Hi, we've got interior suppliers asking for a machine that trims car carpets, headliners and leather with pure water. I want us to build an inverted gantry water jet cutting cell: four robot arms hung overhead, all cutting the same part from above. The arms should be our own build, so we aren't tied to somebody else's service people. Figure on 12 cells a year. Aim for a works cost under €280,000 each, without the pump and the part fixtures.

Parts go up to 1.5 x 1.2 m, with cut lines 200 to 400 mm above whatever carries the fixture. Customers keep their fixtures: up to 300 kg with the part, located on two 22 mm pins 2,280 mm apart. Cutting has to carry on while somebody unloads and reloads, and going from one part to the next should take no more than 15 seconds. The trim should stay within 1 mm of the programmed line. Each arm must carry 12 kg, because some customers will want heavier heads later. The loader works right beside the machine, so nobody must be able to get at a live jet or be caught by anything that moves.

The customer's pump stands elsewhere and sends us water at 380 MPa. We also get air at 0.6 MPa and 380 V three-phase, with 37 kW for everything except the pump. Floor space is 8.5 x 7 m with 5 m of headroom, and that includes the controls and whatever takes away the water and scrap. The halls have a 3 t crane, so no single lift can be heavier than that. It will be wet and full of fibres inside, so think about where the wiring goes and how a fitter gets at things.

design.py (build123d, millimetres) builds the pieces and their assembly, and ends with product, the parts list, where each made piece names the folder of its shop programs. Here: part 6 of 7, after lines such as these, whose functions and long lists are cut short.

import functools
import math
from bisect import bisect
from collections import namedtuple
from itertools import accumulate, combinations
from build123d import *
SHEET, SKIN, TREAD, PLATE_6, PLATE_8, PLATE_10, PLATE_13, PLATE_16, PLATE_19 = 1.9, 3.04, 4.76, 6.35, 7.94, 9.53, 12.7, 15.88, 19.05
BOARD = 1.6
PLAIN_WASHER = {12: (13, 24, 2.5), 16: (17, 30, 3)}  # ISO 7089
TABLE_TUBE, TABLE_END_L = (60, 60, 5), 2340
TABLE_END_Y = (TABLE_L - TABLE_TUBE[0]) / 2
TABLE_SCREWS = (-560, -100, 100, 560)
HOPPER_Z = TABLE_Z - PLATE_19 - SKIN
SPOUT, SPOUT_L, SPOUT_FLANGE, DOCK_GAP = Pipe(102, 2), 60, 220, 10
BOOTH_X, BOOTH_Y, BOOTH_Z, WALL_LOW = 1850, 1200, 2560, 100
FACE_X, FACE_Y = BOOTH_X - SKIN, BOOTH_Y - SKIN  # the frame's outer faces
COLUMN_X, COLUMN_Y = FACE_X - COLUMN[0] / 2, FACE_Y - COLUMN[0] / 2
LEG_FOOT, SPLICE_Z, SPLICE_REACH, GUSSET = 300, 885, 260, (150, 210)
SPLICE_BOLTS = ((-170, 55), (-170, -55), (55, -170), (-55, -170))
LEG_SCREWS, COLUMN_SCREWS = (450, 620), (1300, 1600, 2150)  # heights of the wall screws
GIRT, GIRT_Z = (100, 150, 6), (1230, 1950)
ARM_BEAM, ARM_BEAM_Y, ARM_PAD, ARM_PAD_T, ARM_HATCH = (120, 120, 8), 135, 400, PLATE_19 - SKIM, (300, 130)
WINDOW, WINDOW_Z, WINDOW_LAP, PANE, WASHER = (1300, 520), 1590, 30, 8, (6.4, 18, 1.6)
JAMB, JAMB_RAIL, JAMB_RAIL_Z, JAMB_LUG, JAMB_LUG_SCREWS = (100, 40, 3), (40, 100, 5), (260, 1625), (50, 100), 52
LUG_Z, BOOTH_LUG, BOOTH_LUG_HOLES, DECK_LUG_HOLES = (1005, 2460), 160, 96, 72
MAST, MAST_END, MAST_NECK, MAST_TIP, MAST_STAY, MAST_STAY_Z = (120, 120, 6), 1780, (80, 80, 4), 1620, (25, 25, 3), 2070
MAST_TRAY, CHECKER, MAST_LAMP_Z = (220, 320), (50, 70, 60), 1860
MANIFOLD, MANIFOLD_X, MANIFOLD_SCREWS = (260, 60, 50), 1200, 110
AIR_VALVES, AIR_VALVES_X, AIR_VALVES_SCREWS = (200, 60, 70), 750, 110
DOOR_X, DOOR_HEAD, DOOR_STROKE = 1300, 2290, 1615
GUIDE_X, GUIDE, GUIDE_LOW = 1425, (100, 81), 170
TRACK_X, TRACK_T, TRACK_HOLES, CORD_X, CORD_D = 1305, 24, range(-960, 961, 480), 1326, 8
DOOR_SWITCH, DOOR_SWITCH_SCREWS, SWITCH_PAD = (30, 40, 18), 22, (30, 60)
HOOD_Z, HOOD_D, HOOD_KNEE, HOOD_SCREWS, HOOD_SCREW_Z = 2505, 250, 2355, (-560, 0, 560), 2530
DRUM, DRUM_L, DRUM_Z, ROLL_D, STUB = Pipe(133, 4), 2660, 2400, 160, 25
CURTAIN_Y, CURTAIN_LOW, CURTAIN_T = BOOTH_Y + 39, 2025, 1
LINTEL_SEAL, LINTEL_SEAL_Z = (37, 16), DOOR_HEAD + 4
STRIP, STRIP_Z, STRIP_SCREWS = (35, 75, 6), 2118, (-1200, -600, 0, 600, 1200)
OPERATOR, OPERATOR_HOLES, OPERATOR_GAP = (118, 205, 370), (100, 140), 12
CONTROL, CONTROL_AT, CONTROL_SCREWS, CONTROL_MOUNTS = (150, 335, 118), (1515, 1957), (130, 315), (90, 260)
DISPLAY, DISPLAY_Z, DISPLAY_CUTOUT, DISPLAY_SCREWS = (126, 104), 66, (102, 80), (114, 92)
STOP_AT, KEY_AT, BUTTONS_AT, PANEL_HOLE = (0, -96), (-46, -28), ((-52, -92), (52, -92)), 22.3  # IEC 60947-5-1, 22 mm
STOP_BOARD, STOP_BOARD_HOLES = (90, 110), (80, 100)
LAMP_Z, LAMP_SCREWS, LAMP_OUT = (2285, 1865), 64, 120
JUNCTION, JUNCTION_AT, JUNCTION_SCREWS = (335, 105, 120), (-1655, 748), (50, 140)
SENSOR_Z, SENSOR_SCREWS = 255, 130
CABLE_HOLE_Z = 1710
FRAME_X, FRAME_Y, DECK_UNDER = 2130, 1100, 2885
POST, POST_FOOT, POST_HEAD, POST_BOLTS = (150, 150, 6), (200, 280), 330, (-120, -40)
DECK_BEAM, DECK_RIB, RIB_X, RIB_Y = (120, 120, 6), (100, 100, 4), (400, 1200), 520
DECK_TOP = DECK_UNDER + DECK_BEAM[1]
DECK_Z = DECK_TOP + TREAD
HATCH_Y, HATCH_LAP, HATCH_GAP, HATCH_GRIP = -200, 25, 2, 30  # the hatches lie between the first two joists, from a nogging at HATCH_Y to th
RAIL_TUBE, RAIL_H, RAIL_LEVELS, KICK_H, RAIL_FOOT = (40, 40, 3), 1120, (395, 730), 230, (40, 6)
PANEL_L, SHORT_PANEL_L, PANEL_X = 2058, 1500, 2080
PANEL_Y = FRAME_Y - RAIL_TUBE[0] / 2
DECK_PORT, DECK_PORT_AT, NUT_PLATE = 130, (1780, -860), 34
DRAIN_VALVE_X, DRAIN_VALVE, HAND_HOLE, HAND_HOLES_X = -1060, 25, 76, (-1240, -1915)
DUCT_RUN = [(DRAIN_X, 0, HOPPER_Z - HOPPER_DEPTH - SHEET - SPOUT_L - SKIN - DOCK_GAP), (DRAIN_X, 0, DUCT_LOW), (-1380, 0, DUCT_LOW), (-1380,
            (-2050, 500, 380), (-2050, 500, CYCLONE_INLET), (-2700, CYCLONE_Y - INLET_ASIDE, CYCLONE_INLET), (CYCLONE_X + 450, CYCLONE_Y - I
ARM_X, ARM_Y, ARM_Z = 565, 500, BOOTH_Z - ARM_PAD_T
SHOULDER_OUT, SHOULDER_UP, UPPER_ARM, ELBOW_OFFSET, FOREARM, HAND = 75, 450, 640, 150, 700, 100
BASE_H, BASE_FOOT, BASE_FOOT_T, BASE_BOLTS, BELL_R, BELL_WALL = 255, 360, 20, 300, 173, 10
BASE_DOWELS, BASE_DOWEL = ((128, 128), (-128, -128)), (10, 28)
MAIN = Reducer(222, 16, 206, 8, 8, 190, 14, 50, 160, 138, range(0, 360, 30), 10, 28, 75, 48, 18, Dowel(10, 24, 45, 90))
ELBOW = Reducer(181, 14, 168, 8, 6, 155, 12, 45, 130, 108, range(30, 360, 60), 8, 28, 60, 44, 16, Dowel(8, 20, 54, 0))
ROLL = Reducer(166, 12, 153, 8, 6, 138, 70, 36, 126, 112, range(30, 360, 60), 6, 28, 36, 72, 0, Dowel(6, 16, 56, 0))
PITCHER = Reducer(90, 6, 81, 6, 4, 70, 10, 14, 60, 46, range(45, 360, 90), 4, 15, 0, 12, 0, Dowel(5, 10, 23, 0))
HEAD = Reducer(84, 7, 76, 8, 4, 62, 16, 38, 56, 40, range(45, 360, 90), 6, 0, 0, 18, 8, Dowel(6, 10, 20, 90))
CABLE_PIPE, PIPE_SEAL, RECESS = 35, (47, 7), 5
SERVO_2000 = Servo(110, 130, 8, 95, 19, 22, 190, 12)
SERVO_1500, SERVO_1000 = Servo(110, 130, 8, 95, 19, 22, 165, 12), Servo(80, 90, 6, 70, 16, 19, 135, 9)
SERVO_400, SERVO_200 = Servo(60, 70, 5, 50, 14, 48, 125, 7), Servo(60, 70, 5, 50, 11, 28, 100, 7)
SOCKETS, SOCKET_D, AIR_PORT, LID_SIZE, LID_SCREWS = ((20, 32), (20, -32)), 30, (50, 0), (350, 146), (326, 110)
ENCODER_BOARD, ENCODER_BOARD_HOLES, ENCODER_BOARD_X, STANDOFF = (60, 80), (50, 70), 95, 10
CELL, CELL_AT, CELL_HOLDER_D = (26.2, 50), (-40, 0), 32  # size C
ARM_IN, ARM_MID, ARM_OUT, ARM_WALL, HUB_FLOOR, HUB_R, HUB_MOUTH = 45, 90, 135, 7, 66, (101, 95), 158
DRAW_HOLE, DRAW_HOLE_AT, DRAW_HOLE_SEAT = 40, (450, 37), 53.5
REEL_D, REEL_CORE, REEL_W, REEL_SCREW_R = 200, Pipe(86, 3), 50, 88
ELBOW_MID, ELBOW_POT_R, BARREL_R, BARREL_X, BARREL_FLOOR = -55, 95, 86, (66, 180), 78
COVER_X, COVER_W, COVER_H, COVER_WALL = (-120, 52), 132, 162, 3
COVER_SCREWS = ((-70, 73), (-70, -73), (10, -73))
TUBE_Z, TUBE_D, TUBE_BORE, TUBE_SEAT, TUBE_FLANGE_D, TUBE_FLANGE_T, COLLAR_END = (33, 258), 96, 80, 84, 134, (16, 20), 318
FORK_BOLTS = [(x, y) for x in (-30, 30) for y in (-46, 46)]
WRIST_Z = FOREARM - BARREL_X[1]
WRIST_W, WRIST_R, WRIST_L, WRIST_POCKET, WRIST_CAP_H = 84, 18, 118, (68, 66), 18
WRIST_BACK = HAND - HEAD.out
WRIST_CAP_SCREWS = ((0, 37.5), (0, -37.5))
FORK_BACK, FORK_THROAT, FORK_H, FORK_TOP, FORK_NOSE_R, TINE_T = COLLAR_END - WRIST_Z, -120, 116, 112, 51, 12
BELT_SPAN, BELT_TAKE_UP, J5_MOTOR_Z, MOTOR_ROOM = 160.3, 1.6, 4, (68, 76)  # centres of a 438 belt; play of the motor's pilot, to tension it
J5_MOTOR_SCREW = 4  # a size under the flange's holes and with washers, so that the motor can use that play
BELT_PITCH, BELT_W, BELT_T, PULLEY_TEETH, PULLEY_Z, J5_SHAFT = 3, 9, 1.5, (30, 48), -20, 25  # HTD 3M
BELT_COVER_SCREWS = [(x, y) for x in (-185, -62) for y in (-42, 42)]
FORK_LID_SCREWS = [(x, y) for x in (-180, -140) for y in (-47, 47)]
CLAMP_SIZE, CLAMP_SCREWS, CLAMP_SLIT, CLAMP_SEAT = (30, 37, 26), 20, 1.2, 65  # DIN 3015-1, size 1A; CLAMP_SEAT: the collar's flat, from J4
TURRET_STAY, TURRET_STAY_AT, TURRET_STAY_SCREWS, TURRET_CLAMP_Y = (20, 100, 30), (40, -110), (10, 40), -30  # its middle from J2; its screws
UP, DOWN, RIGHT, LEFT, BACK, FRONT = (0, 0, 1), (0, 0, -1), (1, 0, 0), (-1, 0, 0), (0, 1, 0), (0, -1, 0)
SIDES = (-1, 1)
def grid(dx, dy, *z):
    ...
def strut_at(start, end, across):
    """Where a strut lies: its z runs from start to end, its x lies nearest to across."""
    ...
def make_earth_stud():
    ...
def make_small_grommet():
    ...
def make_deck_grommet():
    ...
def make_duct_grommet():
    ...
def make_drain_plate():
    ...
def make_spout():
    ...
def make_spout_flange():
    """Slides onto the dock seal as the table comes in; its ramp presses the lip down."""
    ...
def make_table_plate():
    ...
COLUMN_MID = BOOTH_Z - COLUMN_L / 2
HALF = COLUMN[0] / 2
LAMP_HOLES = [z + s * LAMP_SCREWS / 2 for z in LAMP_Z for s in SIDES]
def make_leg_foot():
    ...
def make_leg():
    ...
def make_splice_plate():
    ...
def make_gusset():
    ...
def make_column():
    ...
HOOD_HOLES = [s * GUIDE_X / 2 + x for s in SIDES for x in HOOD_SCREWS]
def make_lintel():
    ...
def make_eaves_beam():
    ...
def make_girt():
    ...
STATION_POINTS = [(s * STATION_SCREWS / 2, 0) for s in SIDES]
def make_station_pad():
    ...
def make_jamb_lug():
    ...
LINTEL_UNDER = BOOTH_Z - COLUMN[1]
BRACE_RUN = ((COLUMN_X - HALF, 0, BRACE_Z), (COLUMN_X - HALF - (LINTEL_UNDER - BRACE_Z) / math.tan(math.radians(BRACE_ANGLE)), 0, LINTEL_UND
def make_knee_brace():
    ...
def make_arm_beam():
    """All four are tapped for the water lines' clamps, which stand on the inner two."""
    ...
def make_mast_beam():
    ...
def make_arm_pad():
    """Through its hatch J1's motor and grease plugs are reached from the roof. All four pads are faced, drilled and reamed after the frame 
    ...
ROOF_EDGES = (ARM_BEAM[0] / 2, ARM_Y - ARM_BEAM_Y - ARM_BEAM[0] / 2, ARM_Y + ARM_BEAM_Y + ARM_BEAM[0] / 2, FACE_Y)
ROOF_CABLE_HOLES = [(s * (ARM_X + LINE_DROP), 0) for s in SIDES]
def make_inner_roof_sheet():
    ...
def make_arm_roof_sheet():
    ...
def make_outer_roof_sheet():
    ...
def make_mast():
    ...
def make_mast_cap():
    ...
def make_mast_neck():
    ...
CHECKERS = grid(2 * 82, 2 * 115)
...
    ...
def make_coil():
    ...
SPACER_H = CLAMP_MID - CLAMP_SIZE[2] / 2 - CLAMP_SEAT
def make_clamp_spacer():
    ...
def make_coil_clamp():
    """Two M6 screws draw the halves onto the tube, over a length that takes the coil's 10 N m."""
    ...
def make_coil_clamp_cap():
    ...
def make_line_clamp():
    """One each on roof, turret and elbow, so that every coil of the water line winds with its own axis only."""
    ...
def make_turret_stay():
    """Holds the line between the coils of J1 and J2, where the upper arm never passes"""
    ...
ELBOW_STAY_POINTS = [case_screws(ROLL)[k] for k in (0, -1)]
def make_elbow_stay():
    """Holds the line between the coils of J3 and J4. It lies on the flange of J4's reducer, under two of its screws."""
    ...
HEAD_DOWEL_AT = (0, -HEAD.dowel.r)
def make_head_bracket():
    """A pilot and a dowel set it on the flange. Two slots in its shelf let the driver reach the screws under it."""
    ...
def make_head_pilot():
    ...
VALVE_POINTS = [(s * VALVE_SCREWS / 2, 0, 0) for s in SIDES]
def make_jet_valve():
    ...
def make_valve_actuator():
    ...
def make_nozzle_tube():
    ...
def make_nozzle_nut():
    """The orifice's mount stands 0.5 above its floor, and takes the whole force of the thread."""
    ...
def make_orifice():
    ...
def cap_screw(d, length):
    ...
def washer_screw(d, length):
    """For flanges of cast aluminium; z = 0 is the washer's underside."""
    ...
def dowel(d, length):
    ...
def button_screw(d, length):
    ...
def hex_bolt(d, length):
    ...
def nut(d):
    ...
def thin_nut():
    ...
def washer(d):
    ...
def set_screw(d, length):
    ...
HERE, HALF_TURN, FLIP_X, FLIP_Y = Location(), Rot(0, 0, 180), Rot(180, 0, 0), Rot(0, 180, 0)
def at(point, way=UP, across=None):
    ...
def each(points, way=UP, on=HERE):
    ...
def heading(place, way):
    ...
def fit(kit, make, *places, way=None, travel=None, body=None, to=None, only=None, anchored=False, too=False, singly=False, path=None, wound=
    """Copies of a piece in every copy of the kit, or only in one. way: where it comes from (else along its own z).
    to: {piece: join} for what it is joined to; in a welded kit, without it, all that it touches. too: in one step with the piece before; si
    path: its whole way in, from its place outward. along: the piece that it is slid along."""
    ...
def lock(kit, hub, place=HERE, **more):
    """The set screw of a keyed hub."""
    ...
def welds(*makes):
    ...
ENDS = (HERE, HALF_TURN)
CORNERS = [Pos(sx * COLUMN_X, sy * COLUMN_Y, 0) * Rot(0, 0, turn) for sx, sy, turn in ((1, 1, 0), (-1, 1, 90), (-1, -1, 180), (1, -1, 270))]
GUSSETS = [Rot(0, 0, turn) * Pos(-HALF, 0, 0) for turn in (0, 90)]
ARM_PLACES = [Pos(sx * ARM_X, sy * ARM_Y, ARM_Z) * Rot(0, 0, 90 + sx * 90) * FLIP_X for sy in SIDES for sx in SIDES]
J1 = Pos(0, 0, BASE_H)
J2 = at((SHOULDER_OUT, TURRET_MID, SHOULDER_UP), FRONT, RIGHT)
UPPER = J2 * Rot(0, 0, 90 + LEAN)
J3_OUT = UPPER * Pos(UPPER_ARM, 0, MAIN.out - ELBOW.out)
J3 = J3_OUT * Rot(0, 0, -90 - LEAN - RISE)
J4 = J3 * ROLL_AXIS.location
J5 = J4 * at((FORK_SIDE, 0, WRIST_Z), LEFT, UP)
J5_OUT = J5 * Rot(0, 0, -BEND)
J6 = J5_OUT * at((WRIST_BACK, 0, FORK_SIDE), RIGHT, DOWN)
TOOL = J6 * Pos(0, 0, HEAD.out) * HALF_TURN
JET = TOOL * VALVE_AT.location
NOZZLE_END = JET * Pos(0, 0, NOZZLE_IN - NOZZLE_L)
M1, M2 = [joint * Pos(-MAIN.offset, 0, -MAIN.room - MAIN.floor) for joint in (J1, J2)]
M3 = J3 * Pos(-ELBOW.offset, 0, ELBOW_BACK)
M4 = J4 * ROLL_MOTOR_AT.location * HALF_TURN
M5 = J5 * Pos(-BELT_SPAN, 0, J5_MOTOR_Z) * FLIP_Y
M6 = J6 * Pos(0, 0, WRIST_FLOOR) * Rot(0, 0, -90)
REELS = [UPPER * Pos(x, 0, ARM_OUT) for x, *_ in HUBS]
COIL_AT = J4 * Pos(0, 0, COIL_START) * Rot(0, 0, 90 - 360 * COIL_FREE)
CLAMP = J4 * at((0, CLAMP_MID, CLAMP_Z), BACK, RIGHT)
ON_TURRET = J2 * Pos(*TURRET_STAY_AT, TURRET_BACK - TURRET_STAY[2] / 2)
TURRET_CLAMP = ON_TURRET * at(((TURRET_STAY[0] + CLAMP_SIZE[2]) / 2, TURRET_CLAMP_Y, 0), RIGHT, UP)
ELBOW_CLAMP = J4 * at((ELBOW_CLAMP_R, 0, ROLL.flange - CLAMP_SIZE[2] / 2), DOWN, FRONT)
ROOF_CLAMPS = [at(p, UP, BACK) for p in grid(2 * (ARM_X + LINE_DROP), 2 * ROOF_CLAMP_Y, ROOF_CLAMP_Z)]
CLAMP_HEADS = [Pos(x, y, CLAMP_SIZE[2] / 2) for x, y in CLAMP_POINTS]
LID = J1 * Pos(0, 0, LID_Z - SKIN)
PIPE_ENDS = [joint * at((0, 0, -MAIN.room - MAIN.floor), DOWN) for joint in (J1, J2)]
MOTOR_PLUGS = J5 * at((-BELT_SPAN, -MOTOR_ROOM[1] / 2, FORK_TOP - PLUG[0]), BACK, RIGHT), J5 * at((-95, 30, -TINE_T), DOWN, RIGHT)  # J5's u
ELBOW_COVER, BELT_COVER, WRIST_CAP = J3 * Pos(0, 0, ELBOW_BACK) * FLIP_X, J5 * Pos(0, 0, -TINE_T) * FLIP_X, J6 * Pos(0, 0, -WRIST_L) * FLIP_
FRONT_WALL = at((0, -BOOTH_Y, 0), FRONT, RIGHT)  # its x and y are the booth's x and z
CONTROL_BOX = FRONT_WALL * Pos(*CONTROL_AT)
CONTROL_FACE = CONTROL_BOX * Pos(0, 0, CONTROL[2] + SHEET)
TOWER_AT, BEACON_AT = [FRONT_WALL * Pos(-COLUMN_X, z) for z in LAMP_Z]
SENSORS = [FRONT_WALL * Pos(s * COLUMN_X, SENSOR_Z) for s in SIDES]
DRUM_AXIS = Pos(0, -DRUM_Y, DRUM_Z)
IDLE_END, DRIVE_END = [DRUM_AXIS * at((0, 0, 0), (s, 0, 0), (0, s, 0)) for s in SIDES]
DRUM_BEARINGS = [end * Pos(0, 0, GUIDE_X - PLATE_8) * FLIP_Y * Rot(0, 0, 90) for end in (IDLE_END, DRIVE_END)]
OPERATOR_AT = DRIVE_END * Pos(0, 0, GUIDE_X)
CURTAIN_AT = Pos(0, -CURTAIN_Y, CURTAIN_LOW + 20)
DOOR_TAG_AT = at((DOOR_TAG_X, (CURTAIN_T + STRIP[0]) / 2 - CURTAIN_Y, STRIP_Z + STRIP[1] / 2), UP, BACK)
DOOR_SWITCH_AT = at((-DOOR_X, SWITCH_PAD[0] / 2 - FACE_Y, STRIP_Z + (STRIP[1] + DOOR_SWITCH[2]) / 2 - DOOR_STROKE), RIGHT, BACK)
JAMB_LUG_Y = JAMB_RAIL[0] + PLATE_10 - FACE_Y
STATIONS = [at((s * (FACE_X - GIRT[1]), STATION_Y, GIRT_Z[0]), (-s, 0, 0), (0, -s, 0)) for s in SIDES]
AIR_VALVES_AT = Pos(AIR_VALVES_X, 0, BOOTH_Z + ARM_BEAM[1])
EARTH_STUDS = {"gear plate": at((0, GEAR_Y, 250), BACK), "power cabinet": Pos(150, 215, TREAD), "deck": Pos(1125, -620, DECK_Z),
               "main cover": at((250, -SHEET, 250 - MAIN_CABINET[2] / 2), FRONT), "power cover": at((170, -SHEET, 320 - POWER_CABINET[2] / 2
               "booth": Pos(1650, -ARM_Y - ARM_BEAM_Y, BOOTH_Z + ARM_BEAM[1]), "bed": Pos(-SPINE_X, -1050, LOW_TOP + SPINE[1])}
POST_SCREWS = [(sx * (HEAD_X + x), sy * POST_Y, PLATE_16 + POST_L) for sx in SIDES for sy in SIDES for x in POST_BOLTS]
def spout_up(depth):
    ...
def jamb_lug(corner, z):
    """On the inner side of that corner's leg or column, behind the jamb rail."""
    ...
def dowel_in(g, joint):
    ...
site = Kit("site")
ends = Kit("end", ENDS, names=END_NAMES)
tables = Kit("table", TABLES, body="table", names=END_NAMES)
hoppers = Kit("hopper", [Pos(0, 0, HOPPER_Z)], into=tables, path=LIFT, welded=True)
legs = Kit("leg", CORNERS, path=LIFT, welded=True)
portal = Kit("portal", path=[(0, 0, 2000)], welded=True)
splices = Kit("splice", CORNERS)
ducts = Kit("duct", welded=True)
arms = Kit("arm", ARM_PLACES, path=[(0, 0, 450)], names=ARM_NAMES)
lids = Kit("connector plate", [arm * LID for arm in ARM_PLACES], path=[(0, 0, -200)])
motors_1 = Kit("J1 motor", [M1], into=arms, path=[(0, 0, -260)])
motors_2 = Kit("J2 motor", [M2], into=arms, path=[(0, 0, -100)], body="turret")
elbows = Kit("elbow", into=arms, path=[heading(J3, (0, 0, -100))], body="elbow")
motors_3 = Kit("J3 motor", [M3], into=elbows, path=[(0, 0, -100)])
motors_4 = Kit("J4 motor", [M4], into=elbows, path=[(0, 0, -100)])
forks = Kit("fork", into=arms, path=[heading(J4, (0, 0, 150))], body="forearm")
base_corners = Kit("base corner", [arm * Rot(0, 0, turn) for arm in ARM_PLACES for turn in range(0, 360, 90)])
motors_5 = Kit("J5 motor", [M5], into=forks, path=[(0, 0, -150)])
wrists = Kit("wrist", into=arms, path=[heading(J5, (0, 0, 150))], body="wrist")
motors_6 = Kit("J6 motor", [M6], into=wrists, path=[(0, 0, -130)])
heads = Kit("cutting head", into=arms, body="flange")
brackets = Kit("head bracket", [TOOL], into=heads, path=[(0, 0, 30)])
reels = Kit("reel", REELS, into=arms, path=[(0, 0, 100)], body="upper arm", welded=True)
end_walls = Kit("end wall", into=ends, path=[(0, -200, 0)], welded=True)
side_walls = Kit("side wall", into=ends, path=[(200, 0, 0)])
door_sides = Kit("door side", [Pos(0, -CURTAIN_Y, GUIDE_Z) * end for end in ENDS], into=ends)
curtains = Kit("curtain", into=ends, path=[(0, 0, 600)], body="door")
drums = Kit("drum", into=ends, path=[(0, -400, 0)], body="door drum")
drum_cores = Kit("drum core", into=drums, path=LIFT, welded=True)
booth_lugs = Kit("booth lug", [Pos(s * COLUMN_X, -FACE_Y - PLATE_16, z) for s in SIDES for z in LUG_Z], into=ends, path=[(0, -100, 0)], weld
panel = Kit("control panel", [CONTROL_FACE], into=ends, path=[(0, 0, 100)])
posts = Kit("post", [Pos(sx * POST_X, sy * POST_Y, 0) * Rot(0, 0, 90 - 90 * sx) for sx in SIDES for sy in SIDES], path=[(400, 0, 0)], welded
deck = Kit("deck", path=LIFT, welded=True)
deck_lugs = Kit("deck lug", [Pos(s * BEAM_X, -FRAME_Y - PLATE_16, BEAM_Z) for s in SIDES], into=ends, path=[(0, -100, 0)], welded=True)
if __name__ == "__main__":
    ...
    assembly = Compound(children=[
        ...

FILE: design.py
        *fit(hoppers, make_drain_plate, spout_up(SHEET), way=DOWN),  # Drain plate
        *fit(hoppers, make_spout, spout_up(SHEET + SPOUT_L / 2), way=DOWN),  # Spout
        *fit(hoppers, make_spout_flange, spout_up(SHEET + SPOUT_L + SKIN), way=DOWN),  # Spout flange
        *fit(tables, make_table_plate, Pos(0, 0, HOPPER_Z + SKIN)),  # Table plate
        *fit(tables, cap_screw(8, 20), *each([(x, s * TABLE_END_Y, HOPPER_Z - TABLE_TUBE[2]) for x in TABLE_SCREWS for s in SIDES], DOWN), travel=75, singly=True),  # Cap screw M8x20
        # Booth frame
        *fit(legs, make_leg_foot, anchored=True),  # Leg foot
        *fit(legs, make_leg, Pos(0, 0, SPLICE_Z / 2)),  # Leg
        *fit(legs, make_gusset, *[Pos(0, 0, PLATE_19) * place for place in GUSSETS]),  # Gusset
        *[copy for n, corner in enumerate(CORNERS) for copy in fit(legs, make_jamb_lug, corner.inverse() * jamb_lug(corner, JAMB_RAIL_Z[0]), only=n)],  # Jamb lug
        *fit(legs, make_splice_plate, Pos(0, 0, SPLICE_Z - PLATE_19)),  # Splice plate
        *fit(legs, make_gusset, *[Pos(0, 0, SPLICE_Z - PLATE_19) * place * FLIP_X for place in GUSSETS]),  # Gusset
        *fit(portal, make_lintel, Pos(0, -COLUMN_Y, BOOTH_Z - HALF)),  # Lintel
        *fit(portal, make_column, *[corner * Pos(0, 0, COLUMN_MID) for corner in CORNERS[2:]]),  # Column
        *fit(portal, make_eaves_beam, *[Pos(s * COLUMN_X, 0, BOOTH_Z - HALF) for s in SIDES], way=BACK, to=welds(make_column)),  # Eaves beam
        *fit(portal, make_girt, *[Pos(s * (FACE_X - GIRT[1] / 2), 0, z) for s in SIDES for z in GIRT_Z], way=BACK),  # Girt
        *fit(portal, make_column, *[corner * Pos(0, 0, COLUMN_MID) for corner in CORNERS[:2]], way=BACK),  # Column
        *fit(portal, make_lintel, HALF_TURN * Pos(0, -COLUMN_Y, BOOTH_Z - HALF), to=welds(make_column)),  # Lintel
        *fit(portal, make_splice_plate, *[corner * Pos(0, 0, SPLICE_Z) for corner in CORNERS], way=DOWN),  # Splice plate
        *fit(portal, make_gusset, *[corner * Pos(0, 0, SPLICE_Z + PLATE_19) * place for corner in CORNERS for place in GUSSETS], travel=50, singly=True),  # Gusset
        *fit(portal, make_jamb_lug, *[jamb_lug(corner, JAMB_RAIL_Z[1]) for corner in CORNERS]),  # Jamb lug
        *fit(portal, make_station_pad, *STATIONS),  # Station pad
        *fit(portal, make_knee_brace, *[Pos(0, s * COLUMN_Y, 0) * turn * strut_at(*BRACE_RUN) for s in SIDES for turn in ENDS], way=BACK, travel=200),  # Knee brace
        *fit(portal, make_arm_beam, *[Pos(0, s * ARM_Y + k * ARM_BEAM_Y, BOOTH_Z + ARM_BEAM[1] / 2) for s in SIDES for k in SIDES]),  # Arm beam
        *fit(portal, make_mast_beam, Pos(0, 0, BOOTH_Z + ARM_BEAM[1] / 2)),  # Mast beam
        *fit(portal, make_arm_pad, *[Pos(x, y, ARM_Z) for x, y in grid(2 * ARM_X, 2 * ARM_Y)], way=DOWN),  # Arm pad
        *fit(portal, make_mast, Pos(0, 0, (BOOTH_Z + MAST_END) / 2), way=DOWN),  # Mast
        *fit(portal, make_mast_stay, *[turn * strut_at(*STAY_RUN) for turn in ENDS], way=DOWN),  # Mast stay
        *fit(portal, make_mast_cap, Pos(0, 0, MAST_END - PLATE_10), way=DOWN),  # Mast cap
        *fit(portal, make_mast_neck, Pos(0, 0, (MAST_END - PLATE_10 + MAST_TIP) / 2), way=DOWN),  # Mast neck
        *fit(portal, make_mast_tray, Pos(0, 0, MAST_TIP - PLATE_10), way=DOWN),  # Mast tray
        *fit(portal, make_booth_lug_pad, *[end * Pos(s * COLUMN_X, -FACE_Y, z) for end in ENDS for s in SIDES for z in LUG_Z], to=welds(make_column)),  # Booth lug pad
        *fit(portal, make_inner_roof_sheet, *[Pos(0, s * sum(ROOF_EDGES[:2]) / 2, BOOTH_Z) for s in SIDES], travel=130, to=welds(make_eaves_beam)),  # Inner roof sheet
        *fit(portal, make_arm_roof_sheet, *[Pos(0, s * ARM_Y, BOOTH_Z) for s in SIDES], travel=130, to=welds(make_eaves_beam)),  # Arm roof sheet
        *fit(portal, make_outer_roof_sheet, *[end * Pos(0, sum(ROOF_EDGES[2:]) / 2, BOOTH_Z) for end in ENDS], travel=130, to=welds(make_eaves_beam, make_lintel)),  # Outer roof sheet
        *fit(portal, make_earth_stud, EARTH_STUDS["booth"], to=welds(make_arm_beam)),  # Earth stud
        *fit(portal, make_small_grommet, *[Pos(x, s * ARM_Y, BOOTH_Z + SKIN) for x, _ in ROOF_CABLE_HOLES for s in SIDES], to={make_arm_roof_sheet: "press"}),  # Small grommet
        *fit(portal, dowel(*BASE_DOWEL), *[arm * Pos(x, y, -ARM_PAD_T) for arm in ARM_PLACES for x, y in BASE_DOWELS], to={make_arm_pad: "press"}),  # Dowel 10x28
        *fit(site, hex_bolt(20, 60), *[corner * Pos(x, y, SPLICE_Z + PLATE_19) for corner in CORNERS for x, y in SPLICE_BOLTS], travel=230, singly=True),  # Hex bolt M20x60
        *fit(splices, nut(20), *each([(x, y, SPLICE_Z - PLATE_19) for x, y in SPLICE_BOLTS], DOWN), path=[(0, 0, -250), (-200, -200, 0)], singly=True),  # Nut M20
        *fit(site, make_manifold, Pos(MANIFOLD_X, 0, BOOTH_Z + ARM_BEAM[1])),  # Manifold
        *fit(site, cap_screw(8, 60), *[Pos(MANIFOLD_X + s * MANIFOLD_SCREWS, 0, BOOTH_Z + ARM_BEAM[1] + MANIFOLD[2]) for s in SIDES]),  # Cap screw M8x60
        *fit(site, make_line_clamp, *ROOF_CLAMPS),  # Line clamp
        *fit(site, cap_screw(6, 35), *[clamp * head for clamp in ROOF_CLAMPS for head in CLAMP_HEADS]),  # Cap screw M6x35
        *fit(site, make_air_valves, AIR_VALVES_AT),  # Air valves
        *fit(site, cap_screw(6, 16), *[AIR_VALVES_AT * Pos(s * AIR_VALVES_SCREWS, 0, 6) for s in SIDES]),  # Cap screw M6x16
        *fit(site, make_nozzle_checker, *[Pos(x, y, MAST_TIP) * Rot(0, 0, 180 * (x < 0)) for x, y in CHECKERS]),  # Nozzle checker
        *fit(site, button_screw(6, 20), *each([(x, y + s * 20, MAST_TIP - PLATE_10) for x, y in CHECKERS for s in SIDES], DOWN)),  # Button screw M6x20
        *fit(site, make_mast_lamp, at((0, -MAST[1] / 2, MAST_LAMP_Z), FRONT, RIGHT)),  # Mast lamp
        *fit(site, button_screw(5, 12), *each([(0, -MAST[1] / 2 - 4, MAST_LAMP_Z + s * 42) for s in SIDES], FRONT)),  # Button screw M5x12
        *fit(site, make_stop_station, *[place * Pos(0, 0, PLATE_8) for place in STATIONS], travel=100),  # Stop station
        *fit(site, make_stop_station_head, *[place * Pos(0, 0, PLATE_8) for place in STATIONS], too=True),  # Stop station head
        *fit(site, button_screw(5, 10), *[place * Pos(x, y, PLATE_8 + 4) for place in STATIONS for x, y in STATION_POINTS]),  # Button screw M5x10
        # Arms: J1
        *fit(arms, make_base, J1),  # Base
        *fit(arms, make_pipe_seal, J1 * Pos(0, 0, -MAIN.room - PIPE_SEAL[1]), travel=60, to={make_base: "press"}),  # Pipe seal
        *fit(arms, set_screw(8, 10), *each(grease_ports(MAIN), DOWN, J1), travel=210),  # Set screw M8x10
        *fit(arms, make_main_reducer_case, J1, travel=80),  # Main reducer case
        *fit(arms, make_main_reducer_carrier, J1, body="turret", too=True),  # Main reducer carrier
        *fit(arms, make_main_centre_gear, J1, body="J1 gear", too=True),  # Main centre gear
        *fit(arms, cap_screw(8, 30), *each(case_screws(MAIN, MAIN.flange), UP, J1), travel=60),  # Cap screw M8x30
        *fit(arms, dowel(*MAIN.dowel[:2]), dowel_in(MAIN, J1), body="turret", to={make_main_reducer_carrier: "press"}),  # Dowel 10x24
        *fit(arms, make_base_grommet, PIPE_ENDS[0], travel=210, body="turret", to={make_main_reducer_carrier: "press"}),  # Base grommet
        *fit(motors_1, make_main_motor_stator),  # Main motor stator
        *fit(motors_1, make_main_motor_rotor, body="J1 rotor", too=True),  # Main motor rotor
        *fit(motors_1, make_main_motor_brake, too=True),  # Main motor brake
        *fit(motors_1, make_main_motor_encoder, too=True),  # Main motor encoder
        *fit(motors_1, make_main_input_gear, body="J1 rotor"),  # Main input gear
        *lock(motors_1, input_hub(SERVO_1500), body="J1 rotor"),  # Set screw M4x5
        *fit(arms, cap_screw(8, 25), *each(servo_screws(SERVO_1500, -SERVO_1500.flange), DOWN, M1), travel=210),  # Cap screw M8x25
        # J2
        *fit(arms, make_turret, J2, way=UP, travel=60, body="turret"),  # Turret
        *fit(arms, washer_screw(10, 40), *each(TURRET_BOLTS, BACK, J2), body="turret"),  # Washer screw M10x40
        *fit(arms, make_pipe_seal, J2 * Pos(0, 0, -MAIN.room - PIPE_SEAL[1]), travel=60, body="turret", to={make_turret: "press"}),  # Pipe seal
        *fit(arms, set_screw(8, 10), *each(grease_ports(MAIN), DOWN, J2), body="turret"),  # Set screw M8x10
        *fit(arms, make_main_reducer_case, J2, travel=80, body="turret"),  # Main reducer case
        *fit(arms, make_main_reducer_carrier, UPPER, body="upper arm", too=True),  # Main reducer carrier
        *fit(arms, make_main_centre_gear, J2, body="J2 gear", too=True),  # Main centre gear
        *fit(arms, cap_screw(8, 30), *each(case_screws(MAIN, MAIN.flange), UP, J2), travel=60, body="turret"),  # Cap screw M8x30
        *fit(arms, dowel(*MAIN.dowel[:2]), dowel_in(MAIN, UPPER), body="upper arm", to={make_main_reducer_carrier: "press"}),  # Dowel 10x24
        *fit(arms, make_shoulder_grommet, PIPE_ENDS[1], body="upper arm", to={make_main_reducer_carrier: "press"}),  # Shoulder grommet
        *fit(motors_2, make_shoulder_motor_stator),  # Shoulder motor stator
        *fit(motors_2, make_shoulder_motor_rotor, body="J2 rotor", too=True),  # Shoulder motor rotor
        *fit(motors_2, make_shoulder_motor_brake, too=True),  # Shoulder motor brake
        *fit(motors_2, make_shoulder_motor_encoder, too=True),  # Shoulder motor encoder
        *fit(motors_2, make_main_input_gear, body="J2 rotor"),  # Main input gear
        *lock(motors_2, input_hub(SERVO_2000), body="J2 rotor"),  # Set screw M4x5
        *fit(arms, cap_screw(8, 25), *each(servo_screws(SERVO_2000, -SERVO_2000.flange), DOWN, M2), travel=185, body="turret"),  # Cap screw M8x25
        *fit(arms, make_upper_arm, UPPER, body="upper arm"),  # Upper arm
        *fit(arms, washer_screw(10, 35), *each(output_screws(MAIN, HUB_FLOOR), UP, UPPER), travel=110, body="upper arm"),  # Washer screw M10x35
        *fit(arms, make_arm_plug, UPPER * at((*DRAW_HOLE_AT, DRAW_HOLE_SEAT), DOWN), body="upper arm", to={make_upper_arm: "press"}),  # Arm plug
        # J3 and J4
        *fit(elbows, make_elbow, J3),  # Elbow
        *fit(elbows, make_pipe_seal, J3 * Pos(0, 0, -ELBOW.room - PIPE_SEAL[1]), travel=60, to={make_elbow: "press"}),  # Pipe seal
        *fit(elbows, set_screw(8, 10), *each(grease_ports(ELBOW), DOWN, J3)),  # Set screw M8x10
        *fit(elbows, make_elbow_reducer_case, J3, travel=80),  # Elbow reducer case
        *fit(elbows, make_elbow_reducer_carrier, J3_OUT, body="upper arm", too=True),  # Elbow reducer carrier
        *fit(elbows, make_elbow_centre_gear, J3, body="J3 gear", too=True),  # Elbow centre gear
        *fit(elbows, cap_screw(6, 25), *each(case_screws(ELBOW, ELBOW.flange), UP, J3), travel=60),  # Cap screw M6x25
        *fit(elbows, dowel(*ELBOW.dowel[:2]), dowel_in(ELBOW, J3_OUT), body="upper arm", to={make_elbow_reducer_carrier: "press"}),  # Dowel 8x20
        *fit(motors_3, make_elbow_motor_stator),  # Elbow motor stator
        *fit(motors_3, make_elbow_motor_rotor, body="J3 rotor", too=True),  # Elbow motor rotor
        *fit(motors_3, make_elbow_motor_brake, too=True),  # Elbow motor brake
        *fit(motors_3, make_elbow_motor_encoder, too=True),  # Elbow motor encoder
        *fit(motors_3, make_elbow_input_gear, body="J3 rotor"),  # Elbow input gear
        *lock(motors_3, input_hub(SERVO_1000), body="J3 rotor"),  # Set screw M4x5
        *fit(elbows, cap_screw(6, 22), *each(servo_screws(SERVO_1000, -SERVO_1000.flange), DOWN, M3), travel=140),  # Cap screw M6x22
        *fit(elbows, make_forearm_grommet, J4 * Pos(0, 0, BARREL_FLOOR - BARREL_X[1]), travel=120, to={make_elbow: "press"}),  # Forearm grommet
        *fit(elbows, make_roll_reducer_case, J4, travel=90),  # Roll reducer case
        *fit(elbows, make_roll_reducer_output, J4, body="forearm", too=True),  # Roll reducer output
        *fit(elbows, cap_screw(6, 25), *each(case_screws(ROLL, ROLL.flange)[1:-1], UP, J4), travel=60),  # Cap screw M6x25
        *fit(elbows, make_elbow_stay, J4 * Pos(0, 0, ROLL.flange), travel=60),  # Elbow stay
        *fit(elbows, cap_screw(6, 35), *each([(x, y, ROLL.flange + PLATE_10) for x, y in ELBOW_STAY_POINTS], UP, J4), travel=60),  # Cap screw M6x35
        *fit(elbows, dowel(*ROLL.dowel[:2]), dowel_in(ROLL, J4), body="forearm", to={make_roll_reducer_output: "press"}),  # Dowel 6x16
        *fit(motors_4, make_roll_motor_stator),  # Roll motor stator
        *fit(motors_4, make_roll_motor_rotor, body="J4 rotor", too=True),  # Roll motor rotor
        *fit(motors_4, make_roll_motor_brake, too=True),  # Roll motor brake
        *fit(motors_4, make_roll_motor_encoder, too=True),  # Roll motor encoder
        *fit(motors_4, make_roll_pinion, body="J4 rotor"),  # Roll pinion
        *lock(motors_4, input_hub(SERVO_400), body="J4 rotor"),  # Set screw M3x3
        *fit(elbows, cap_screw(5, 16), *each(servo_screws(SERVO_400, -SERVO_400.flange), DOWN, M4), travel=130),  # Cap screw M5x16
        *fit(elbows, make_elbow_cover, ELBOW_COVER, travel=150),  # Elbow cover
        *fit(elbows, make_cover_grommet, ELBOW_COVER * at((COVER_OUTLET[0], -COVER_W / 2, COVER_OUTLET[1]), FRONT), to={make_elbow_cover: "press"}),  # Cover grommet
        *fit(elbows, cap_screw(4, 12), *each([(x, y, ELBOW_BACK - 5) for x, y in COVER_SCREWS], DOWN, J3)),  # Cap screw M4x12
        *fit(arms, washer_screw(8, 30), *each([(x + UPPER_ARM, y, HUB_FLOOR) for x, y in output_screws(ELBOW)], UP, UPPER), travel=110, body="upper arm"),  # Washer screw M8x30
        *fit(reels, make_hub_lid),  # Hub lid
        *fit(reels, make_reel_core, Pos(0, 0, SKIN + REEL_W / 2)),  # Reel core
        *fit(reels, make_reel_face, Pos(0, 0, SKIN + REEL_W)),  # Reel face
        *fit(arms, button_screw(5, 12), *[reel * Pos(x, y, SKIN) for reel in REELS for x, y in REEL_SCREWS], travel=80, body="upper arm"),  # Button screw M5x12
        # Forearm, J5 and J6
        *fit(arms, make_forearm_tube, J4, travel=50, body="forearm"),  # Forearm tube
        *fit(arms, cap_screw(6, 22), *each(output_screws(ROLL, TUBE_Z[0] + TUBE_FLANGE_T[0]), UP, J4), travel=240, body="forearm"),  # Cap screw M6x22
        *fit(arms, make_forearm_collar, J4, travel=30, body="forearm"),  # Forearm collar
        *fit(forks, make_fork, J5),  # Fork
        *fit(motors_5, make_wrist_motor_stator),  # Wrist motor stator
        *fit(motors_5, make_wrist_motor_rotor, body="J5 rotor", too=True),  # Wrist motor rotor
        *fit(motors_5, make_wrist_motor_brake, too=True),  # Wrist motor brake
        *fit(motors_5, make_wrist_motor_encoder, too=True),  # Wrist motor encoder
        *fit(forks, washer_screw(J5_MOTOR_SCREW, 20), *each(servo_screws(SERVO_200, -SERVO_200.flange), DOWN, M5), travel=125),  # Washer screw M4x20
        *fit(forks, make_motor_plug, MOTOR_PLUGS[0], way=heading(J5, UP), travel=25, to={make_fork: "glue"}),  # Motor plug
        *fit(forks, make_motor_plug, MOTOR_PLUGS[1], to={make_fork: "glue"}),  # Motor plug
        *fit(forks, make_fork_lid, J5 * Pos(-BELT_SPAN, 0, FORK_TOP)),  # Fork lid
        *fit(forks, button_screw(4, 10), *each([(x, y, FORK_TOP + SHEET) for x, y in FORK_LID_SCREWS], UP, J5)),  # Button screw M4x10
        *fit(arms, cap_screw(8, 160), *each([(x, y, WRIST_Z + FORK_THROAT) for x, y in FORK_BOLTS], UP, J4), body="forearm"),  # Cap screw M8x160
        *fit(wrists, make_wrist, J6),  # Wrist
        *fit(wrists, dowel(*PITCHER.dowel[:2]), J6 * at((WRIST_W / 2 - 5, 0, PITCHER.dowel.r - WRIST_BACK), RIGHT), to={make_wrist: "press"}),  # Dowel 5x10
        *fit(wrists, make_pitch_reducer_case, J5, way=heading(J5, DOWN), body="forearm"),  # Pitch reducer case
        *fit(wrists, make_pitch_reducer_output, J5_OUT, way=heading(J5, DOWN), too=True),  # Pitch reducer output
        *fit(wrists, make_pitch_wave_generator, J5, way=heading(J5, DOWN), body="J5 input", too=True),  # Pitch wave generator
        *fit(wrists, cap_screw(4, 12), *each([(WRIST_W / 2 - 5, y, z) for y, z in WRIST_BOLTS], LEFT, J6), travel=100),  # Cap screw M4x12
        *fit(wrists, set_screw(10, 8), *each([(-WRIST_W / 2, y, z) for y, z in WRIST_BOLTS], LEFT, J6)),  # Set screw M10x8
        *fit(motors_6, make_wrist_motor_stator),  # Wrist motor stator
        *fit(motors_6, make_wrist_motor_rotor, body="J6 rotor", too=True),  # Wrist motor rotor
        *fit(motors_6, make_wrist_motor_brake, too=True),  # Wrist motor brake
        *fit(motors_6, make_wrist_motor_encoder, too=True),  # Wrist motor encoder
        *fit(motors_6, make_head_wave_generator, body="J6 rotor"),  # Head wave generator
        *lock(motors_6, input_hub(SERVO_200), body="J6 rotor"),  # Set screw M3x3
        *fit(wrists, cap_screw(5, 16), *each(servo_screws(SERVO_200, -SERVO_200.flange), DOWN, M6), travel=110),  # Cap screw M5x16
        *fit(wrists, make_wrist_cap, WRIST_CAP),  # Wrist cap
        *fit(wrists, cap_screw(4, 16), *each([(x, y, 8) for x, y in WRIST_CAP_SCREWS], UP, WRIST_CAP), travel=30),  # Cap screw M4x16
        *fit(wrists, make_head_reducer_case, J6),  # Head reducer case
        *fit(wrists, make_tool_flange, J6, body="flange", too=True),  # Tool flange
        *fit(wrists, cap_screw(4, 16), *each(case_screws(HEAD, HEAD.flange), UP, J6), travel=50),  # Cap screw M4x16
        *fit(arms, cap_screw(4, 12), *each(case_screws(PITCHER, 5 - TINE_T), DOWN, J5), body="forearm"),  # Cap screw M4x12
        *fit(arms, make_wrist_pulley, J5 * Pos(0, 0, PULLEY_Z), way=heading(J5, DOWN), travel=20, body="J5 input"),  # Wrist pulley
        *lock(arms, WRIST_PULLEY_HUB, J5 * Pos(0, 0, PULLEY_Z), body="J5 input"),  # Set screw M4x8
        *fit(arms, make_motor_pulley, M5 * Pos(0, 0, J5_MOTOR_Z - PULLEY_Z), body="J5 rotor"),  # Motor pulley
        *lock(arms, MOTOR_PULLEY_HUB, M5 * Pos(0, 0, J5_MOTOR_Z - PULLEY_Z), body="J5 rotor"),  # Set screw M3x6
        *fit(arms, make_belt, J5 * Pos(0, 0, PULLEY_Z), wound=True, body="forearm"),  # Belt
        *fit(arms, make_belt_cover, BELT_COVER, body="forearm"),  # Belt cover
        *fit(arms, cap_screw(4, 20), *each([(x, y, BELT_COVER_H - 6) for x, y in BELT_COVER_SCREWS], UP, BELT_COVER), travel=30, body="forearm"),  # Cap screw M4x20
        *fit(arms, make_clamp_spacer, CLAMP * Pos(0, 0, -(CLAMP_SIZE[2] + SPACER_H) / 2), body="forearm"),  # Clamp spacer
        *fit(arms, make_coil_clamp, CLAMP, body="forearm"),  # Coil clamp
        *fit(arms, make_coil, COIL_AT, path=[heading(J4, move) for move in ((15, 8, 0), (0, 0, 650))], body="forearm", to={make_coil_clamp: "clamp"}),  # Coil
        *fit(arms, make_coil_clamp_cap, CLAMP, body="forearm", to={make_coil: "clamp"}),  # Coil clamp cap
        *fit(arms, cap_screw(6, 65), *[CLAMP * head for head in CLAMP_HEADS], body="forearm"),  # Cap screw M6x65
        *fit(arms, make_turret_stay, ON_TURRET, way=heading(J2, DOWN), travel=80, body="turret"),  # Turret stay
        *fit(arms, cap_screw(6, 40), *each([(x, y, z - TURRET_STAY[2]) for x, y, z in TURRET_STAY_POINTS], DOWN, J2), body="turret"),  # Cap screw M6x40
        *fit(arms, make_line_clamp, TURRET_CLAMP, body="turret"),  # Line clamp
        *fit(arms, cap_screw(6, 35), *[TURRET_CLAMP * head for head in CLAMP_HEADS], body="turret"),  # Cap screw M6x35
        *fit(arms, make_line_clamp, ELBOW_CLAMP, body="elbow"),  # Line clamp
        *fit(arms, cap_screw(6, 35), *[ELBOW_CLAMP * head for head in CLAMP_HEADS], body="elbow"),  # Cap screw M6x35
        # Cutting head
        *fit(brackets, make_head_bracket),  # Head bracket
        *fit(brackets, make_head_pilot, way=DOWN, to={make_head_bracket: "press"}),  # Head pilot
        *fit(brackets, dowel(*HEAD.dowel[:2]), Pos(*HEAD_DOWEL_AT, -HEAD.dowel.length / 2), way=DOWN, to={make_head_bracket: "press"}),  # Dowel 6x10
        *fit(heads, cap_screw(6, 16), *each(output_screws(HEAD, TREAD), UP, TOOL)),  # Cap screw M6x16
        *fit(heads, make_jet_valve, JET, travel=20),  # Jet valve
        *fit(heads, make_valve_actuator, JET, too=True),  # Valve actuator
        *fit(heads, cap_screw(5, 14), *each([(x, y, -TREAD) for x, y, _ in VALVE_POINTS], DOWN, JET)),  # Cap screw M5x14
        *fit(heads, make_nozzle_tube, NOZZLE_END, way=heading(JET, DOWN), travel=30),  # Nozzle tube
        *fit(heads, make_nozzle_nut, NOZZLE_END, way=heading(JET, DOWN)),  # Nozzle nut
        *fit(heads, make_orifice, NOZZLE_END, way=heading(JET, DOWN), too=True),  # Orifice
        *fit(base_corners, washer(16), Pos(BASE_BOLTS / 2, BASE_BOLTS / 2, BASE_FOOT_T), path=[(0, 0, 10), (90, 90, 0), (0, 0, 200)], singly=True),  # Washer M16
        *fit(base_corners, hex_bolt(16, 40), Pos(BASE_BOLTS / 2, BASE_BOLTS / 2, BASE_FOOT_T + PLAIN_WASHER[16][2]), path=[(0, 0, 45), (90, 90, 0), (0, 0, 165)], singly=True),  # Hex bolt M16x40
        # Connector plates, from the roof
        *fit(lids, make_connector_plate),  # Connector plate
        *fit(lids, make_arm_socket, *each([(x, y, 0) for x, y in SOCKETS], DOWN)),  # Arm socket
        *fit(lids, make_cell_holder, at((*CELL_AT, 0), DOWN)),  # Cell holder
        *fit(lids, make_socket_nut, *each([(x, y, SKIN) for x, y in (*SOCKETS, CELL_AT)]), travel=15),  # Socket nut
        *fit(lids, make_encoder_cell, at((*CELL_AT, 0), DOWN)),  # Encoder cell
        *fit(lids, make_cell_cap, at((*CELL_AT, 0), DOWN)),  # Cell cap
        *fit(lids, make_air_union, at((*AIR_PORT, 0), DOWN)),  # Air union
        *fit(lids, thin_nut(), Pos(*AIR_PORT, SKIN), travel=20),  # Thin nut M12x1

        *fit(lids, make_standoff, *each([(x, y, SKIN) for x, y in ENCODER_BOARD_POINTS])),  # Standoff
        *fit(lids, make_encoder_board, Pos(ENCODER_BOARD_X, 0, SKIN + STANDOFF)),  # Encoder board
        *fit(lids, cap_screw(3, 6), *each([(x, y, SKIN + STANDOFF + BOARD) for x, y in ENCODER_BOARD_POINTS])),  # Cap screw M3x6
        *fit(site, button_screw(6, 16), *[screw for arm in ARM_PLACES for screw in each(grid(*LID_SCREWS, 0), DOWN, arm * LID)], travel=130),  # Button screw M6x16
        # Walls
        *fit(site, make_lower_side_wall, Pos(FACE_X, 0, LOWER_SIDE_Z), way=RIGHT),  # Lower side wall
        *fit(site, make_duct_wall, HALF_TURN * Pos(FACE_X, 0, LOWER_SIDE_Z), way=LEFT),  # Duct wall
        *fit(site, make_duct_grommet, at((-BOOTH_X, *DUCT_RUN[4][1:]), LEFT), to={make_duct_wall: "press"}),  # Duct grommet
        *fit(side_walls, make_upper_side_wall, Pos(FACE_X, 0, UPPER_SIDE_Z), way=RIGHT),  # Upper side wall
        *fit(side_walls, make_window, Pos(FACE_X - PANE, 0, WINDOW_Z), way=LEFT, travel=50),  # Window
        *fit(side_walls, button_screw(6, 20), *each([(BOOTH_X, y, WINDOW_Z + z) for y, z in WINDOW_SCREWS], RIGHT)),  # Button screw M6x20
        *fit(side_walls, make_window_washer, *each([(FACE_X - PANE, y, WINDOW_Z + z) for y, z in WINDOW_SCREWS], LEFT), travel=15),  # Window washer
        *fit(side_walls, nut(6), *each([(FACE_X - PANE - WASHER[2], y, WINDOW_Z + z) for y, z in WINDOW_SCREWS], LEFT), travel=15),  # Nut M6
        *fit(ends, button_screw(8, 16), *each([(BOOTH_X, s * COLUMN_Y, z) for s in SIDES for z in LEG_SCREWS + COLUMN_SCREWS], RIGHT)),  # Button screw M8x16
        *fit(end_walls, make_left_cheek, Pos(-CHEEK_X, -FACE_Y, CHEEK_Z), way=FRONT),  # Left cheek
        *fit(end_walls, make_header_sheet, Pos(0, -FACE_Y, HEADER_Z), way=FRONT),  # Header sheet
        *fit(end_walls, make_right_cheek, Pos(CHEEK_X, -FACE_Y, CHEEK_Z), way=FRONT),  # Right cheek
        *fit(end_walls, make_jamb, *[Pos(s * (DOOR_X + JAMB[0] / 2), JAMB[1] / 2 - FACE_Y, (LINTEL_UNDER - 5 + WALL_LOW) / 2) for s in SIDES], way=BACK, to=welds(make_left_cheek, make_right_cheek)),  # Jamb
        *fit(end_walls, make_jamb_rail, *[Pos(s * JAMB_RAIL_X, JAMB_RAIL[0] / 2 - FACE_Y, z) * Rot(0, 90 - 90 * s, 0) for s in SIDES for z in JAMB_RAIL_Z], way=BACK),  # Jamb rail
        *fit(end_walls, make_switch_pad, DOOR_SWITCH_AT, to=welds(make_jamb)),  # Switch pad
        *fit(end_walls, make_door_guide, *[Pos(s * GUIDE_X, -BOOTH_Y, GUIDE_Z) * Rot(0, 90 - 90 * s, 0) for s in SIDES], way=FRONT),  # Door guide
        *fit(end_walls, make_drum_cheek, *[DRUM_AXIS * Pos(s * (GUIDE_X - PLATE_8 / 2), 0, 0) for s in SIDES], way=FRONT),  # Drum cheek
        *fit(end_walls, make_small_grommet, FRONT_WALL * Pos(COLUMN_X, CABLE_HOLE_Z), to={make_right_cheek: "press"}),  # Small grommet
        *fit(ends, button_screw(8, 16), *each([(s * COLUMN_X, -BOOTH_Y, z) for s in SIDES for z in LEG_SCREWS + COLUMN_SCREWS], FRONT)),  # Button screw M8x16
        *[copy for s in SIDES for copy in fit(ends, cap_screw(8, 16), *each([(s * JAMB_LUG_X, JAMB_LUG_Y, z + k * JAMB_LUG_SCREWS / 2) for z in JAMB_RAIL_Z for k in SIDES], BACK), path=[(0, 20, 0), (-s * 450, 0, 0)])],  # Cap screw M8x16
        # Doors
        *fit(door_sides, make_cord_track, way=LEFT),  # Cord track
        *fit(door_sides, button_screw(6, 16), *each([(GUIDE_X, 0, z) for z in TRACK_HOLES], RIGHT)),  # Button screw M6x16
        *fit(curtains, make_back_strip, Pos(0, (CURTAIN_T + STRIP[0]) / 2 - CURTAIN_Y, STRIP_Z)),  # Back strip
        *fit(curtains, make_door_tag, DOOR_TAG_AT),  # Door tag
        *fit(curtains, cap_screw(4, 20), *[DOOR_TAG_AT * Pos(x, y, DOOR_SWITCH[2] - 4) for x, y in DOOR_SWITCH_POINTS]),  # Cap screw M4x20
        *fit(curtains, make_curtain, CURTAIN_AT, way=FRONT),  # Curtain
        *fit(curtains, make_front_strip, Pos(0, -(CURTAIN_T + STRIP[0]) / 2 - CURTAIN_Y, STRIP_Z), way=FRONT),  # Front strip
        *fit(curtains, cap_screw(4, 16), *each([(x, CURTAIN_T / 2 + STRIP[2] - CURTAIN_Y, STRIP_Z) for x in STRIP_SCREWS], BACK), travel=50),  # Cap screw M4x16
        *fit(ends, make_lintel_seal, Pos(0, -BOOTH_Y, LINTEL_SEAL_Z), travel=300),  # Lintel seal
        *fit(ends, make_door_switch, DOOR_SWITCH_AT * Pos(0, 0, PLATE_6)),  # Door switch
        *fit(ends, cap_screw(4, 20), *[DOOR_SWITCH_AT * Pos(x, y, PLATE_6 + DOOR_SWITCH[2] - 4) for x, y in DOOR_SWITCH_POINTS]),  # Cap screw M4x20
        *fit(drum_cores, make_drum, DRUM_AXIS),  # Drum
        *fit(drum_cores, make_drum_disc, DRUM_AXIS * Pos(PLATE_10 / 2 + 3 - DRUM_L / 2, 0, 0), way=LEFT),  # Drum disc
        *fit(drum_cores, make_drum_disc, DRUM_AXIS * Pos(DRUM_L / 2 - PLATE_10 / 2 - 3, 0, 0), way=RIGHT),  # Drum disc
        *fit(drum_cores, make_idle_stub, IDLE_END * Pos(0, 0, STUB_IN)),  # Idle stub
        *fit(drum_cores, make_drive_stub, DRIVE_END * Pos(0, 0, STUB_IN)),  # Drive stub
        *fit(drums, make_curtain_roll, DRUM_AXIS, wound=True),  # Curtain roll
        *fit(drums, make_drum_bearing_inner_ring, DRUM_BEARINGS[0], way=LEFT, travel=70),  # Drum bearing inner ring
        *fit(drums, make_drum_bearing_outer_ring, DRUM_BEARINGS[0], way=LEFT, body="cell", too=True),  # Drum bearing outer ring
        *fit(drums, make_drum_bearing_housing, DRUM_BEARINGS[0], way=LEFT, body="cell", too=True),  # Drum bearing housing
        *fit(drums, make_drum_bearing_inner_ring, DRUM_BEARINGS[1], way=RIGHT, travel=160),  # Drum bearing inner ring
        *fit(drums, make_drum_bearing_outer_ring, DRUM_BEARINGS[1], way=RIGHT, body="cell", too=True),  # Drum bearing outer ring
        *fit(drums, make_drum_bearing_housing, DRUM_BEARINGS[1], way=RIGHT, body="cell", too=True),  # Drum bearing housing
        *fit(drums, make_stub_key, DRIVE_END * Pos(0, 0, STUB_IN), way=UP),  # Stub key
        *fit(ends, hex_bolt(12, 40), *[bearing * at((x, y, -PLATE_8), DOWN) for bearing in DRUM_BEARINGS for x, y, _ in BEARING_POINTS]),  # Hex bolt M12x40
        *fit(ends, washer(12), *[DRUM_BEARINGS[0] * Pos(p) for p in BEARING_POINTS], path=[(30, 0, 0), (0, -300, 0)]),  # Washer M12
        *fit(ends, nut(12), *[DRUM_BEARINGS[0] * Pos(x, y, z + PLAIN_WASHER[12][2]) for x, y, z in BEARING_POINTS], path=[(30, 0, 0), (0, -300, 0)]),  # Nut M12
        *fit(ends, washer(12), *[DRUM_BEARINGS[1] * Pos(p) for p in BEARING_POINTS], path=[(-30, 0, 0), (0, -300, 0)]),  # Washer M12
        *fit(ends, nut(12), *[DRUM_BEARINGS[1] * Pos(x, y, z + PLAIN_WASHER[12][2]) for x, y, z in BEARING_POINTS], path=[(-30, 0, 0), (0, -300, 0)]),  # Nut M12
        *fit(ends, make_door_operator, OPERATOR_AT, path=[(105, 0, 0), (0, -400, 0)]),  # Door operator
        *fit(ends, make_operator_sleeve, OPERATOR_AT, body="door drum", path=[(105, 0, 0), (0, -400, 0)], too=True),  # Operator sleeve
        *fit(ends, cap_screw(8, 120), *each(grid(*OPERATOR_HOLES, OPERATOR_GAP + OPERATOR[0] - 19), UP, OPERATOR_AT)),  # Cap screw M8x120
        *fit(ends, make_hood, *[Pos(s * GUIDE_X / 2, -BOOTH_Y, DRUM_Z) for s in SIDES], way=FRONT),  # Hood
        *fit(ends, button_screw(6, 16), *each([(x, -BOOTH_Y - SHEET, HOOD_SCREW_Z) for x in HOOD_HOLES], FRONT)),  # Button screw M6x16
        # Lugs and wall fittings
        *fit(booth_lugs, make_booth_lug_plate),  # Booth lug plate
        *fit(booth_lugs, make_lug_eye, Pos(0, -PLATE_13, 0), way=FRONT),  # Lug eye
        *fit(booth_lugs, make_lug_rib, *[Pos(0, -PLATE_13, 0) * turn * Pos(PLATE_13 / 2, 0, 0) for turn in (HERE, FLIP_Y)], way=FRONT),  # Lug rib
        *fit(ends, cap_screw(12, 25), *each([(s * COLUMN_X + x, -FACE_Y - PLATE_16 - PLATE_13, z + up) for s in SIDES for z in LUG_Z for x, up in grid(BOOTH_LUG_HOLES, BOOTH_LUG_HOLES)], FRONT)),  # Cap screw M12x25
        *fit(ends, make_control_box, CONTROL_BOX),  # Control box
        *fit(ends, button_screw(6, 16), *each(grid(*CONTROL_MOUNTS, 4), UP, CONTROL_BOX), travel=130),  # Button screw M6x16
        *fit(ends, make_stop_board, CONTROL_BOX * Pos(0, 0, 14), travel=110),  # Stop board
        *fit(ends, cap_screw(3, 8), *each(grid(*STOP_BOARD_HOLES, 14 + BOARD), UP, CONTROL_BOX), travel=115),  # Cap screw M3x8
        *fit(panel, make_control_panel, Pos(0, 0, -SHEET)),  # Control panel
        *fit(panel, make_display, Pos(0, DISPLAY_Z)),  # Display
        *fit(panel, make_screen, Pos(0, DISPLAY_Z), too=True, to={make_display: "glue"}),  # Screen
        *fit(panel, cap_screw(3, 6), *each([(x, DISPLAY_Z + y, -SHEET) for x, y in grid(*DISPLAY_SCREWS)], DOWN)),  # Cap screw M3x6
        *fit(panel, make_stop_button_body, Pos(*STOP_AT)),  # Stop button body
        *fit(panel, make_stop_button_head, Pos(*STOP_AT), too=True),  # Stop button head
        *fit(panel, make_push_button, *[Pos(*p) for p in BUTTONS_AT]),  # Push button
        *fit(panel, make_key_switch, Pos(*KEY_AT)),  # Key switch
        *fit(panel, make_panel_nut, *each([(*p, -SHEET) for p in (STOP_AT, KEY_AT, *BUTTONS_AT)], DOWN), travel=50),  # Panel nut
        *fit(ends, button_screw(4, 10), *each(grid(*CONTROL_SCREWS, 0), UP, CONTROL_FACE)),  # Button screw M4x10
        *fit(ends, make_tower_pole, TOWER_AT),  # Tower pole
        *fit(ends, make_tower_lamp, TOWER_AT * at((0, TOWER_RISE, LAMP_OUT), BACK), way=FRONT, too=True),  # Tower lamp
        *fit(ends, make_beacon_arm, BEACON_AT),  # Beacon arm
        *fit(ends, make_beacon, BEACON_AT * at((0, BEACON_RISE, LAMP_OUT), BACK), way=FRONT, too=True),  # Beacon
        *fit(ends, button_screw(6, 16), *each([(-COLUMN_X, z, 4) for z in LAMP_HOLES], UP, FRONT_WALL)),  # Button screw M6x16
        *fit(ends, make_junction_box, FRONT_WALL * Pos(*JUNCTION_AT)),  # Junction box
        *fit(ends, button_screw(6, 16), *each([(x, z, 6) for x, z in JUNCTION_HOLES], UP, FRONT_WALL), travel=130),  # Button screw M6x16
        *fit(ends, make_trunking, FRONT_WALL * Pos(TRUNKING_X, TRUNKING_Z)),  # Trunking
        *fit(ends, button_screw(6, 12), *each([(TRUNKING_X, z, 2) for z in TRUNKING_HOLES], UP, FRONT_WALL), travel=70),  # Button screw M6x12
        *fit(ends, nut(6), *each([(x, z, -SKIN) for x, z in CONTROL_HOLES + JUNCTION_HOLES + [(TRUNKING_X, z) for z in TRUNKING_HOLES]], DOWN, FRONT_WALL), travel=15),  # Nut M6
        *fit(ends, make_safety_sensor, *SENSORS),  # Safety sensor
        *fit(ends, button_screw(6, 16), *[sensor * Pos(0, s * SENSOR_SCREWS / 2, 4) for sensor in SENSORS for s in SIDES]),  # Button screw M6x16
        *fit(ducts, make_wall_duct, strut_at(*duct_run(3)), travel=800),  # Wall duct
        *fit(ducts, make_upright_duct, strut_at(*duct_run(4))),  # Upright duct
        *fit(ducts, make_duct_coupling, Pos(HAND_HOLES_X[1], *DUCT_RUN[3][1:]), wound=True, to={make_wall_duct: "clamp"}),  # Duct coupling
        # Outer frame and deck
        *fit(posts, make_post_foot, anchored=True),  # Post foot
        *fit(posts, make_post, Pos(0, 0, PLATE_16 + POST_L / 2)),  # Post
        *fit(posts, make_post_head, Pos(HEAD_X - POST_X, 0, PLATE_16 + POST_L)),  # Post head
        *fit(posts, make_gusset, *[Pos(-POST[0] / 2, s * 55, PLATE_16 + POST_L) * FLIP_X for s in SIDES]),  # Gusset
        *fit(deck, make_deck_end_beam, Pos(0, -BEAM_Y, BEAM_Z)),  # Deck end beam
        *fit(deck, make_joist, *[Pos(s * x, 0, DECK_TOP - DECK_RIB[1] / 2) for s in SIDES for x in RIB_X]),  # Joist
        *fit(deck, make_deck_end_beam, HALF_TURN * Pos(0, -BEAM_Y, BEAM_Z), way=BACK),  # Deck end beam
        *fit(deck, make_nogging, *[Pos(2 * k * RIB_X[0], y, DECK_TOP - DECK_RIB[1] / 2) for k in (-1, 0, 1) for y in (-RIB_Y, RIB_Y, HATCH_Y)[:2 + abs(k)]]),  # Nogging
        *fit(deck, make_deck_right_beam, Pos(BEAM_X, 0, BEAM_Z), way=RIGHT),  # Deck right beam
        *fit(deck, make_deck_left_beam, Pos(-BEAM_X, 0, BEAM_Z), way=LEFT),  # Deck left beam
        *fit(deck, make_outer_nogging, *[Pos(k * (INNER_X - OUTER_NOGGING_L / 2), s * RIB_Y, DECK_TOP - DECK_RIB[1] / 2) for k in SIDES for s in SIDES]),  # Outer nogging
        *fit(deck, make_deck_pad, *[Pos(sx * HEAD_X, sy * POST_Y, DECK_UNDER - PLATE_19) * Rot(0, 0, 90 - 90 * sx) for sx in SIDES for sy in SIDES], way=DOWN),  # Deck pad
        *fit(deck, make_deck_lug_pad, *[end * Pos(s * BEAM_X, -FRAME_Y, BEAM_Z) for end in ENDS for s in SIDES], to=welds(make_deck_left_beam, make_deck_right_beam)),  # Deck lug pad
        *fit(deck, make_left_deck_plate, Pos(-DECK_PLATE_X, 0, DECK_TOP), to=welds(make_deck_end_beam, make_deck_left_beam, make_joist, make_nogging)),  # Left deck plate
        *fit(deck, make_middle_deck_plate, Pos(0, 0, DECK_TOP), to=welds(make_deck_end_beam, make_joist)),  # Middle deck plate
        *fit(deck, make_right_deck_plate, Pos(DECK_PLATE_X, 0, DECK_TOP), to=welds(make_deck_end_beam, make_deck_right_beam, make_joist, make_nogging)),  # Right deck plate
        *fit(deck, make_nut_plate, *each([(x, y, DECK_TOP) for x, y in DECK_BOLTS], DOWN), to=welds(make_left_deck_plate, make_middle_deck_plate, make_right_deck_plate)),  # Nut plate
        *fit(deck, make_earth_stud, EARTH_STUDS["deck"], to=welds(make_right_deck_plate)),  # Earth stud
        *fit(deck, make_corner_foot, *each(grid(2 * PANEL_X, 2 * PANEL_Y, DECK_Z + RAIL_FOOT[1] / 2))),  # Corner foot
        *fit(deck, make_corner_post, *each(grid(2 * PANEL_X, 2 * PANEL_Y, DECK_Z + (RAIL_H + RAIL_FOOT[1]) / 2))),  # Corner post
        *fit(deck, make_deck_grommet, Pos(*DECK_PORT_AT, DECK_Z), to={make_right_deck_plate: "press"}),  # Deck grommet
        *fit(deck, make_deck_hatch, *[Pos(s * HATCH_AT[0], HATCH_AT[1], DECK_TOP) for s in SIDES], to={make_joist: "rests", make_nogging: "rests"}),  # Deck hatch
        *fit(site, washer(16), *each(POST_SCREWS, DOWN), travel=255, singly=True),  # Washer M16
        *fit(site, hex_bolt(16, 35), *each([(x, y, z - PLAIN_WASHER[16][2]) for x, y, z in POST_SCREWS], DOWN), travel=255, singly=True),  # Hex bolt M16x35
        *fit(deck_lugs, make_deck_lug_plate),  # Deck lug plate
        *fit(deck_lugs, make_lug_eye, Pos(0, -PLATE_13, 0), way=FRONT),  # Lug eye
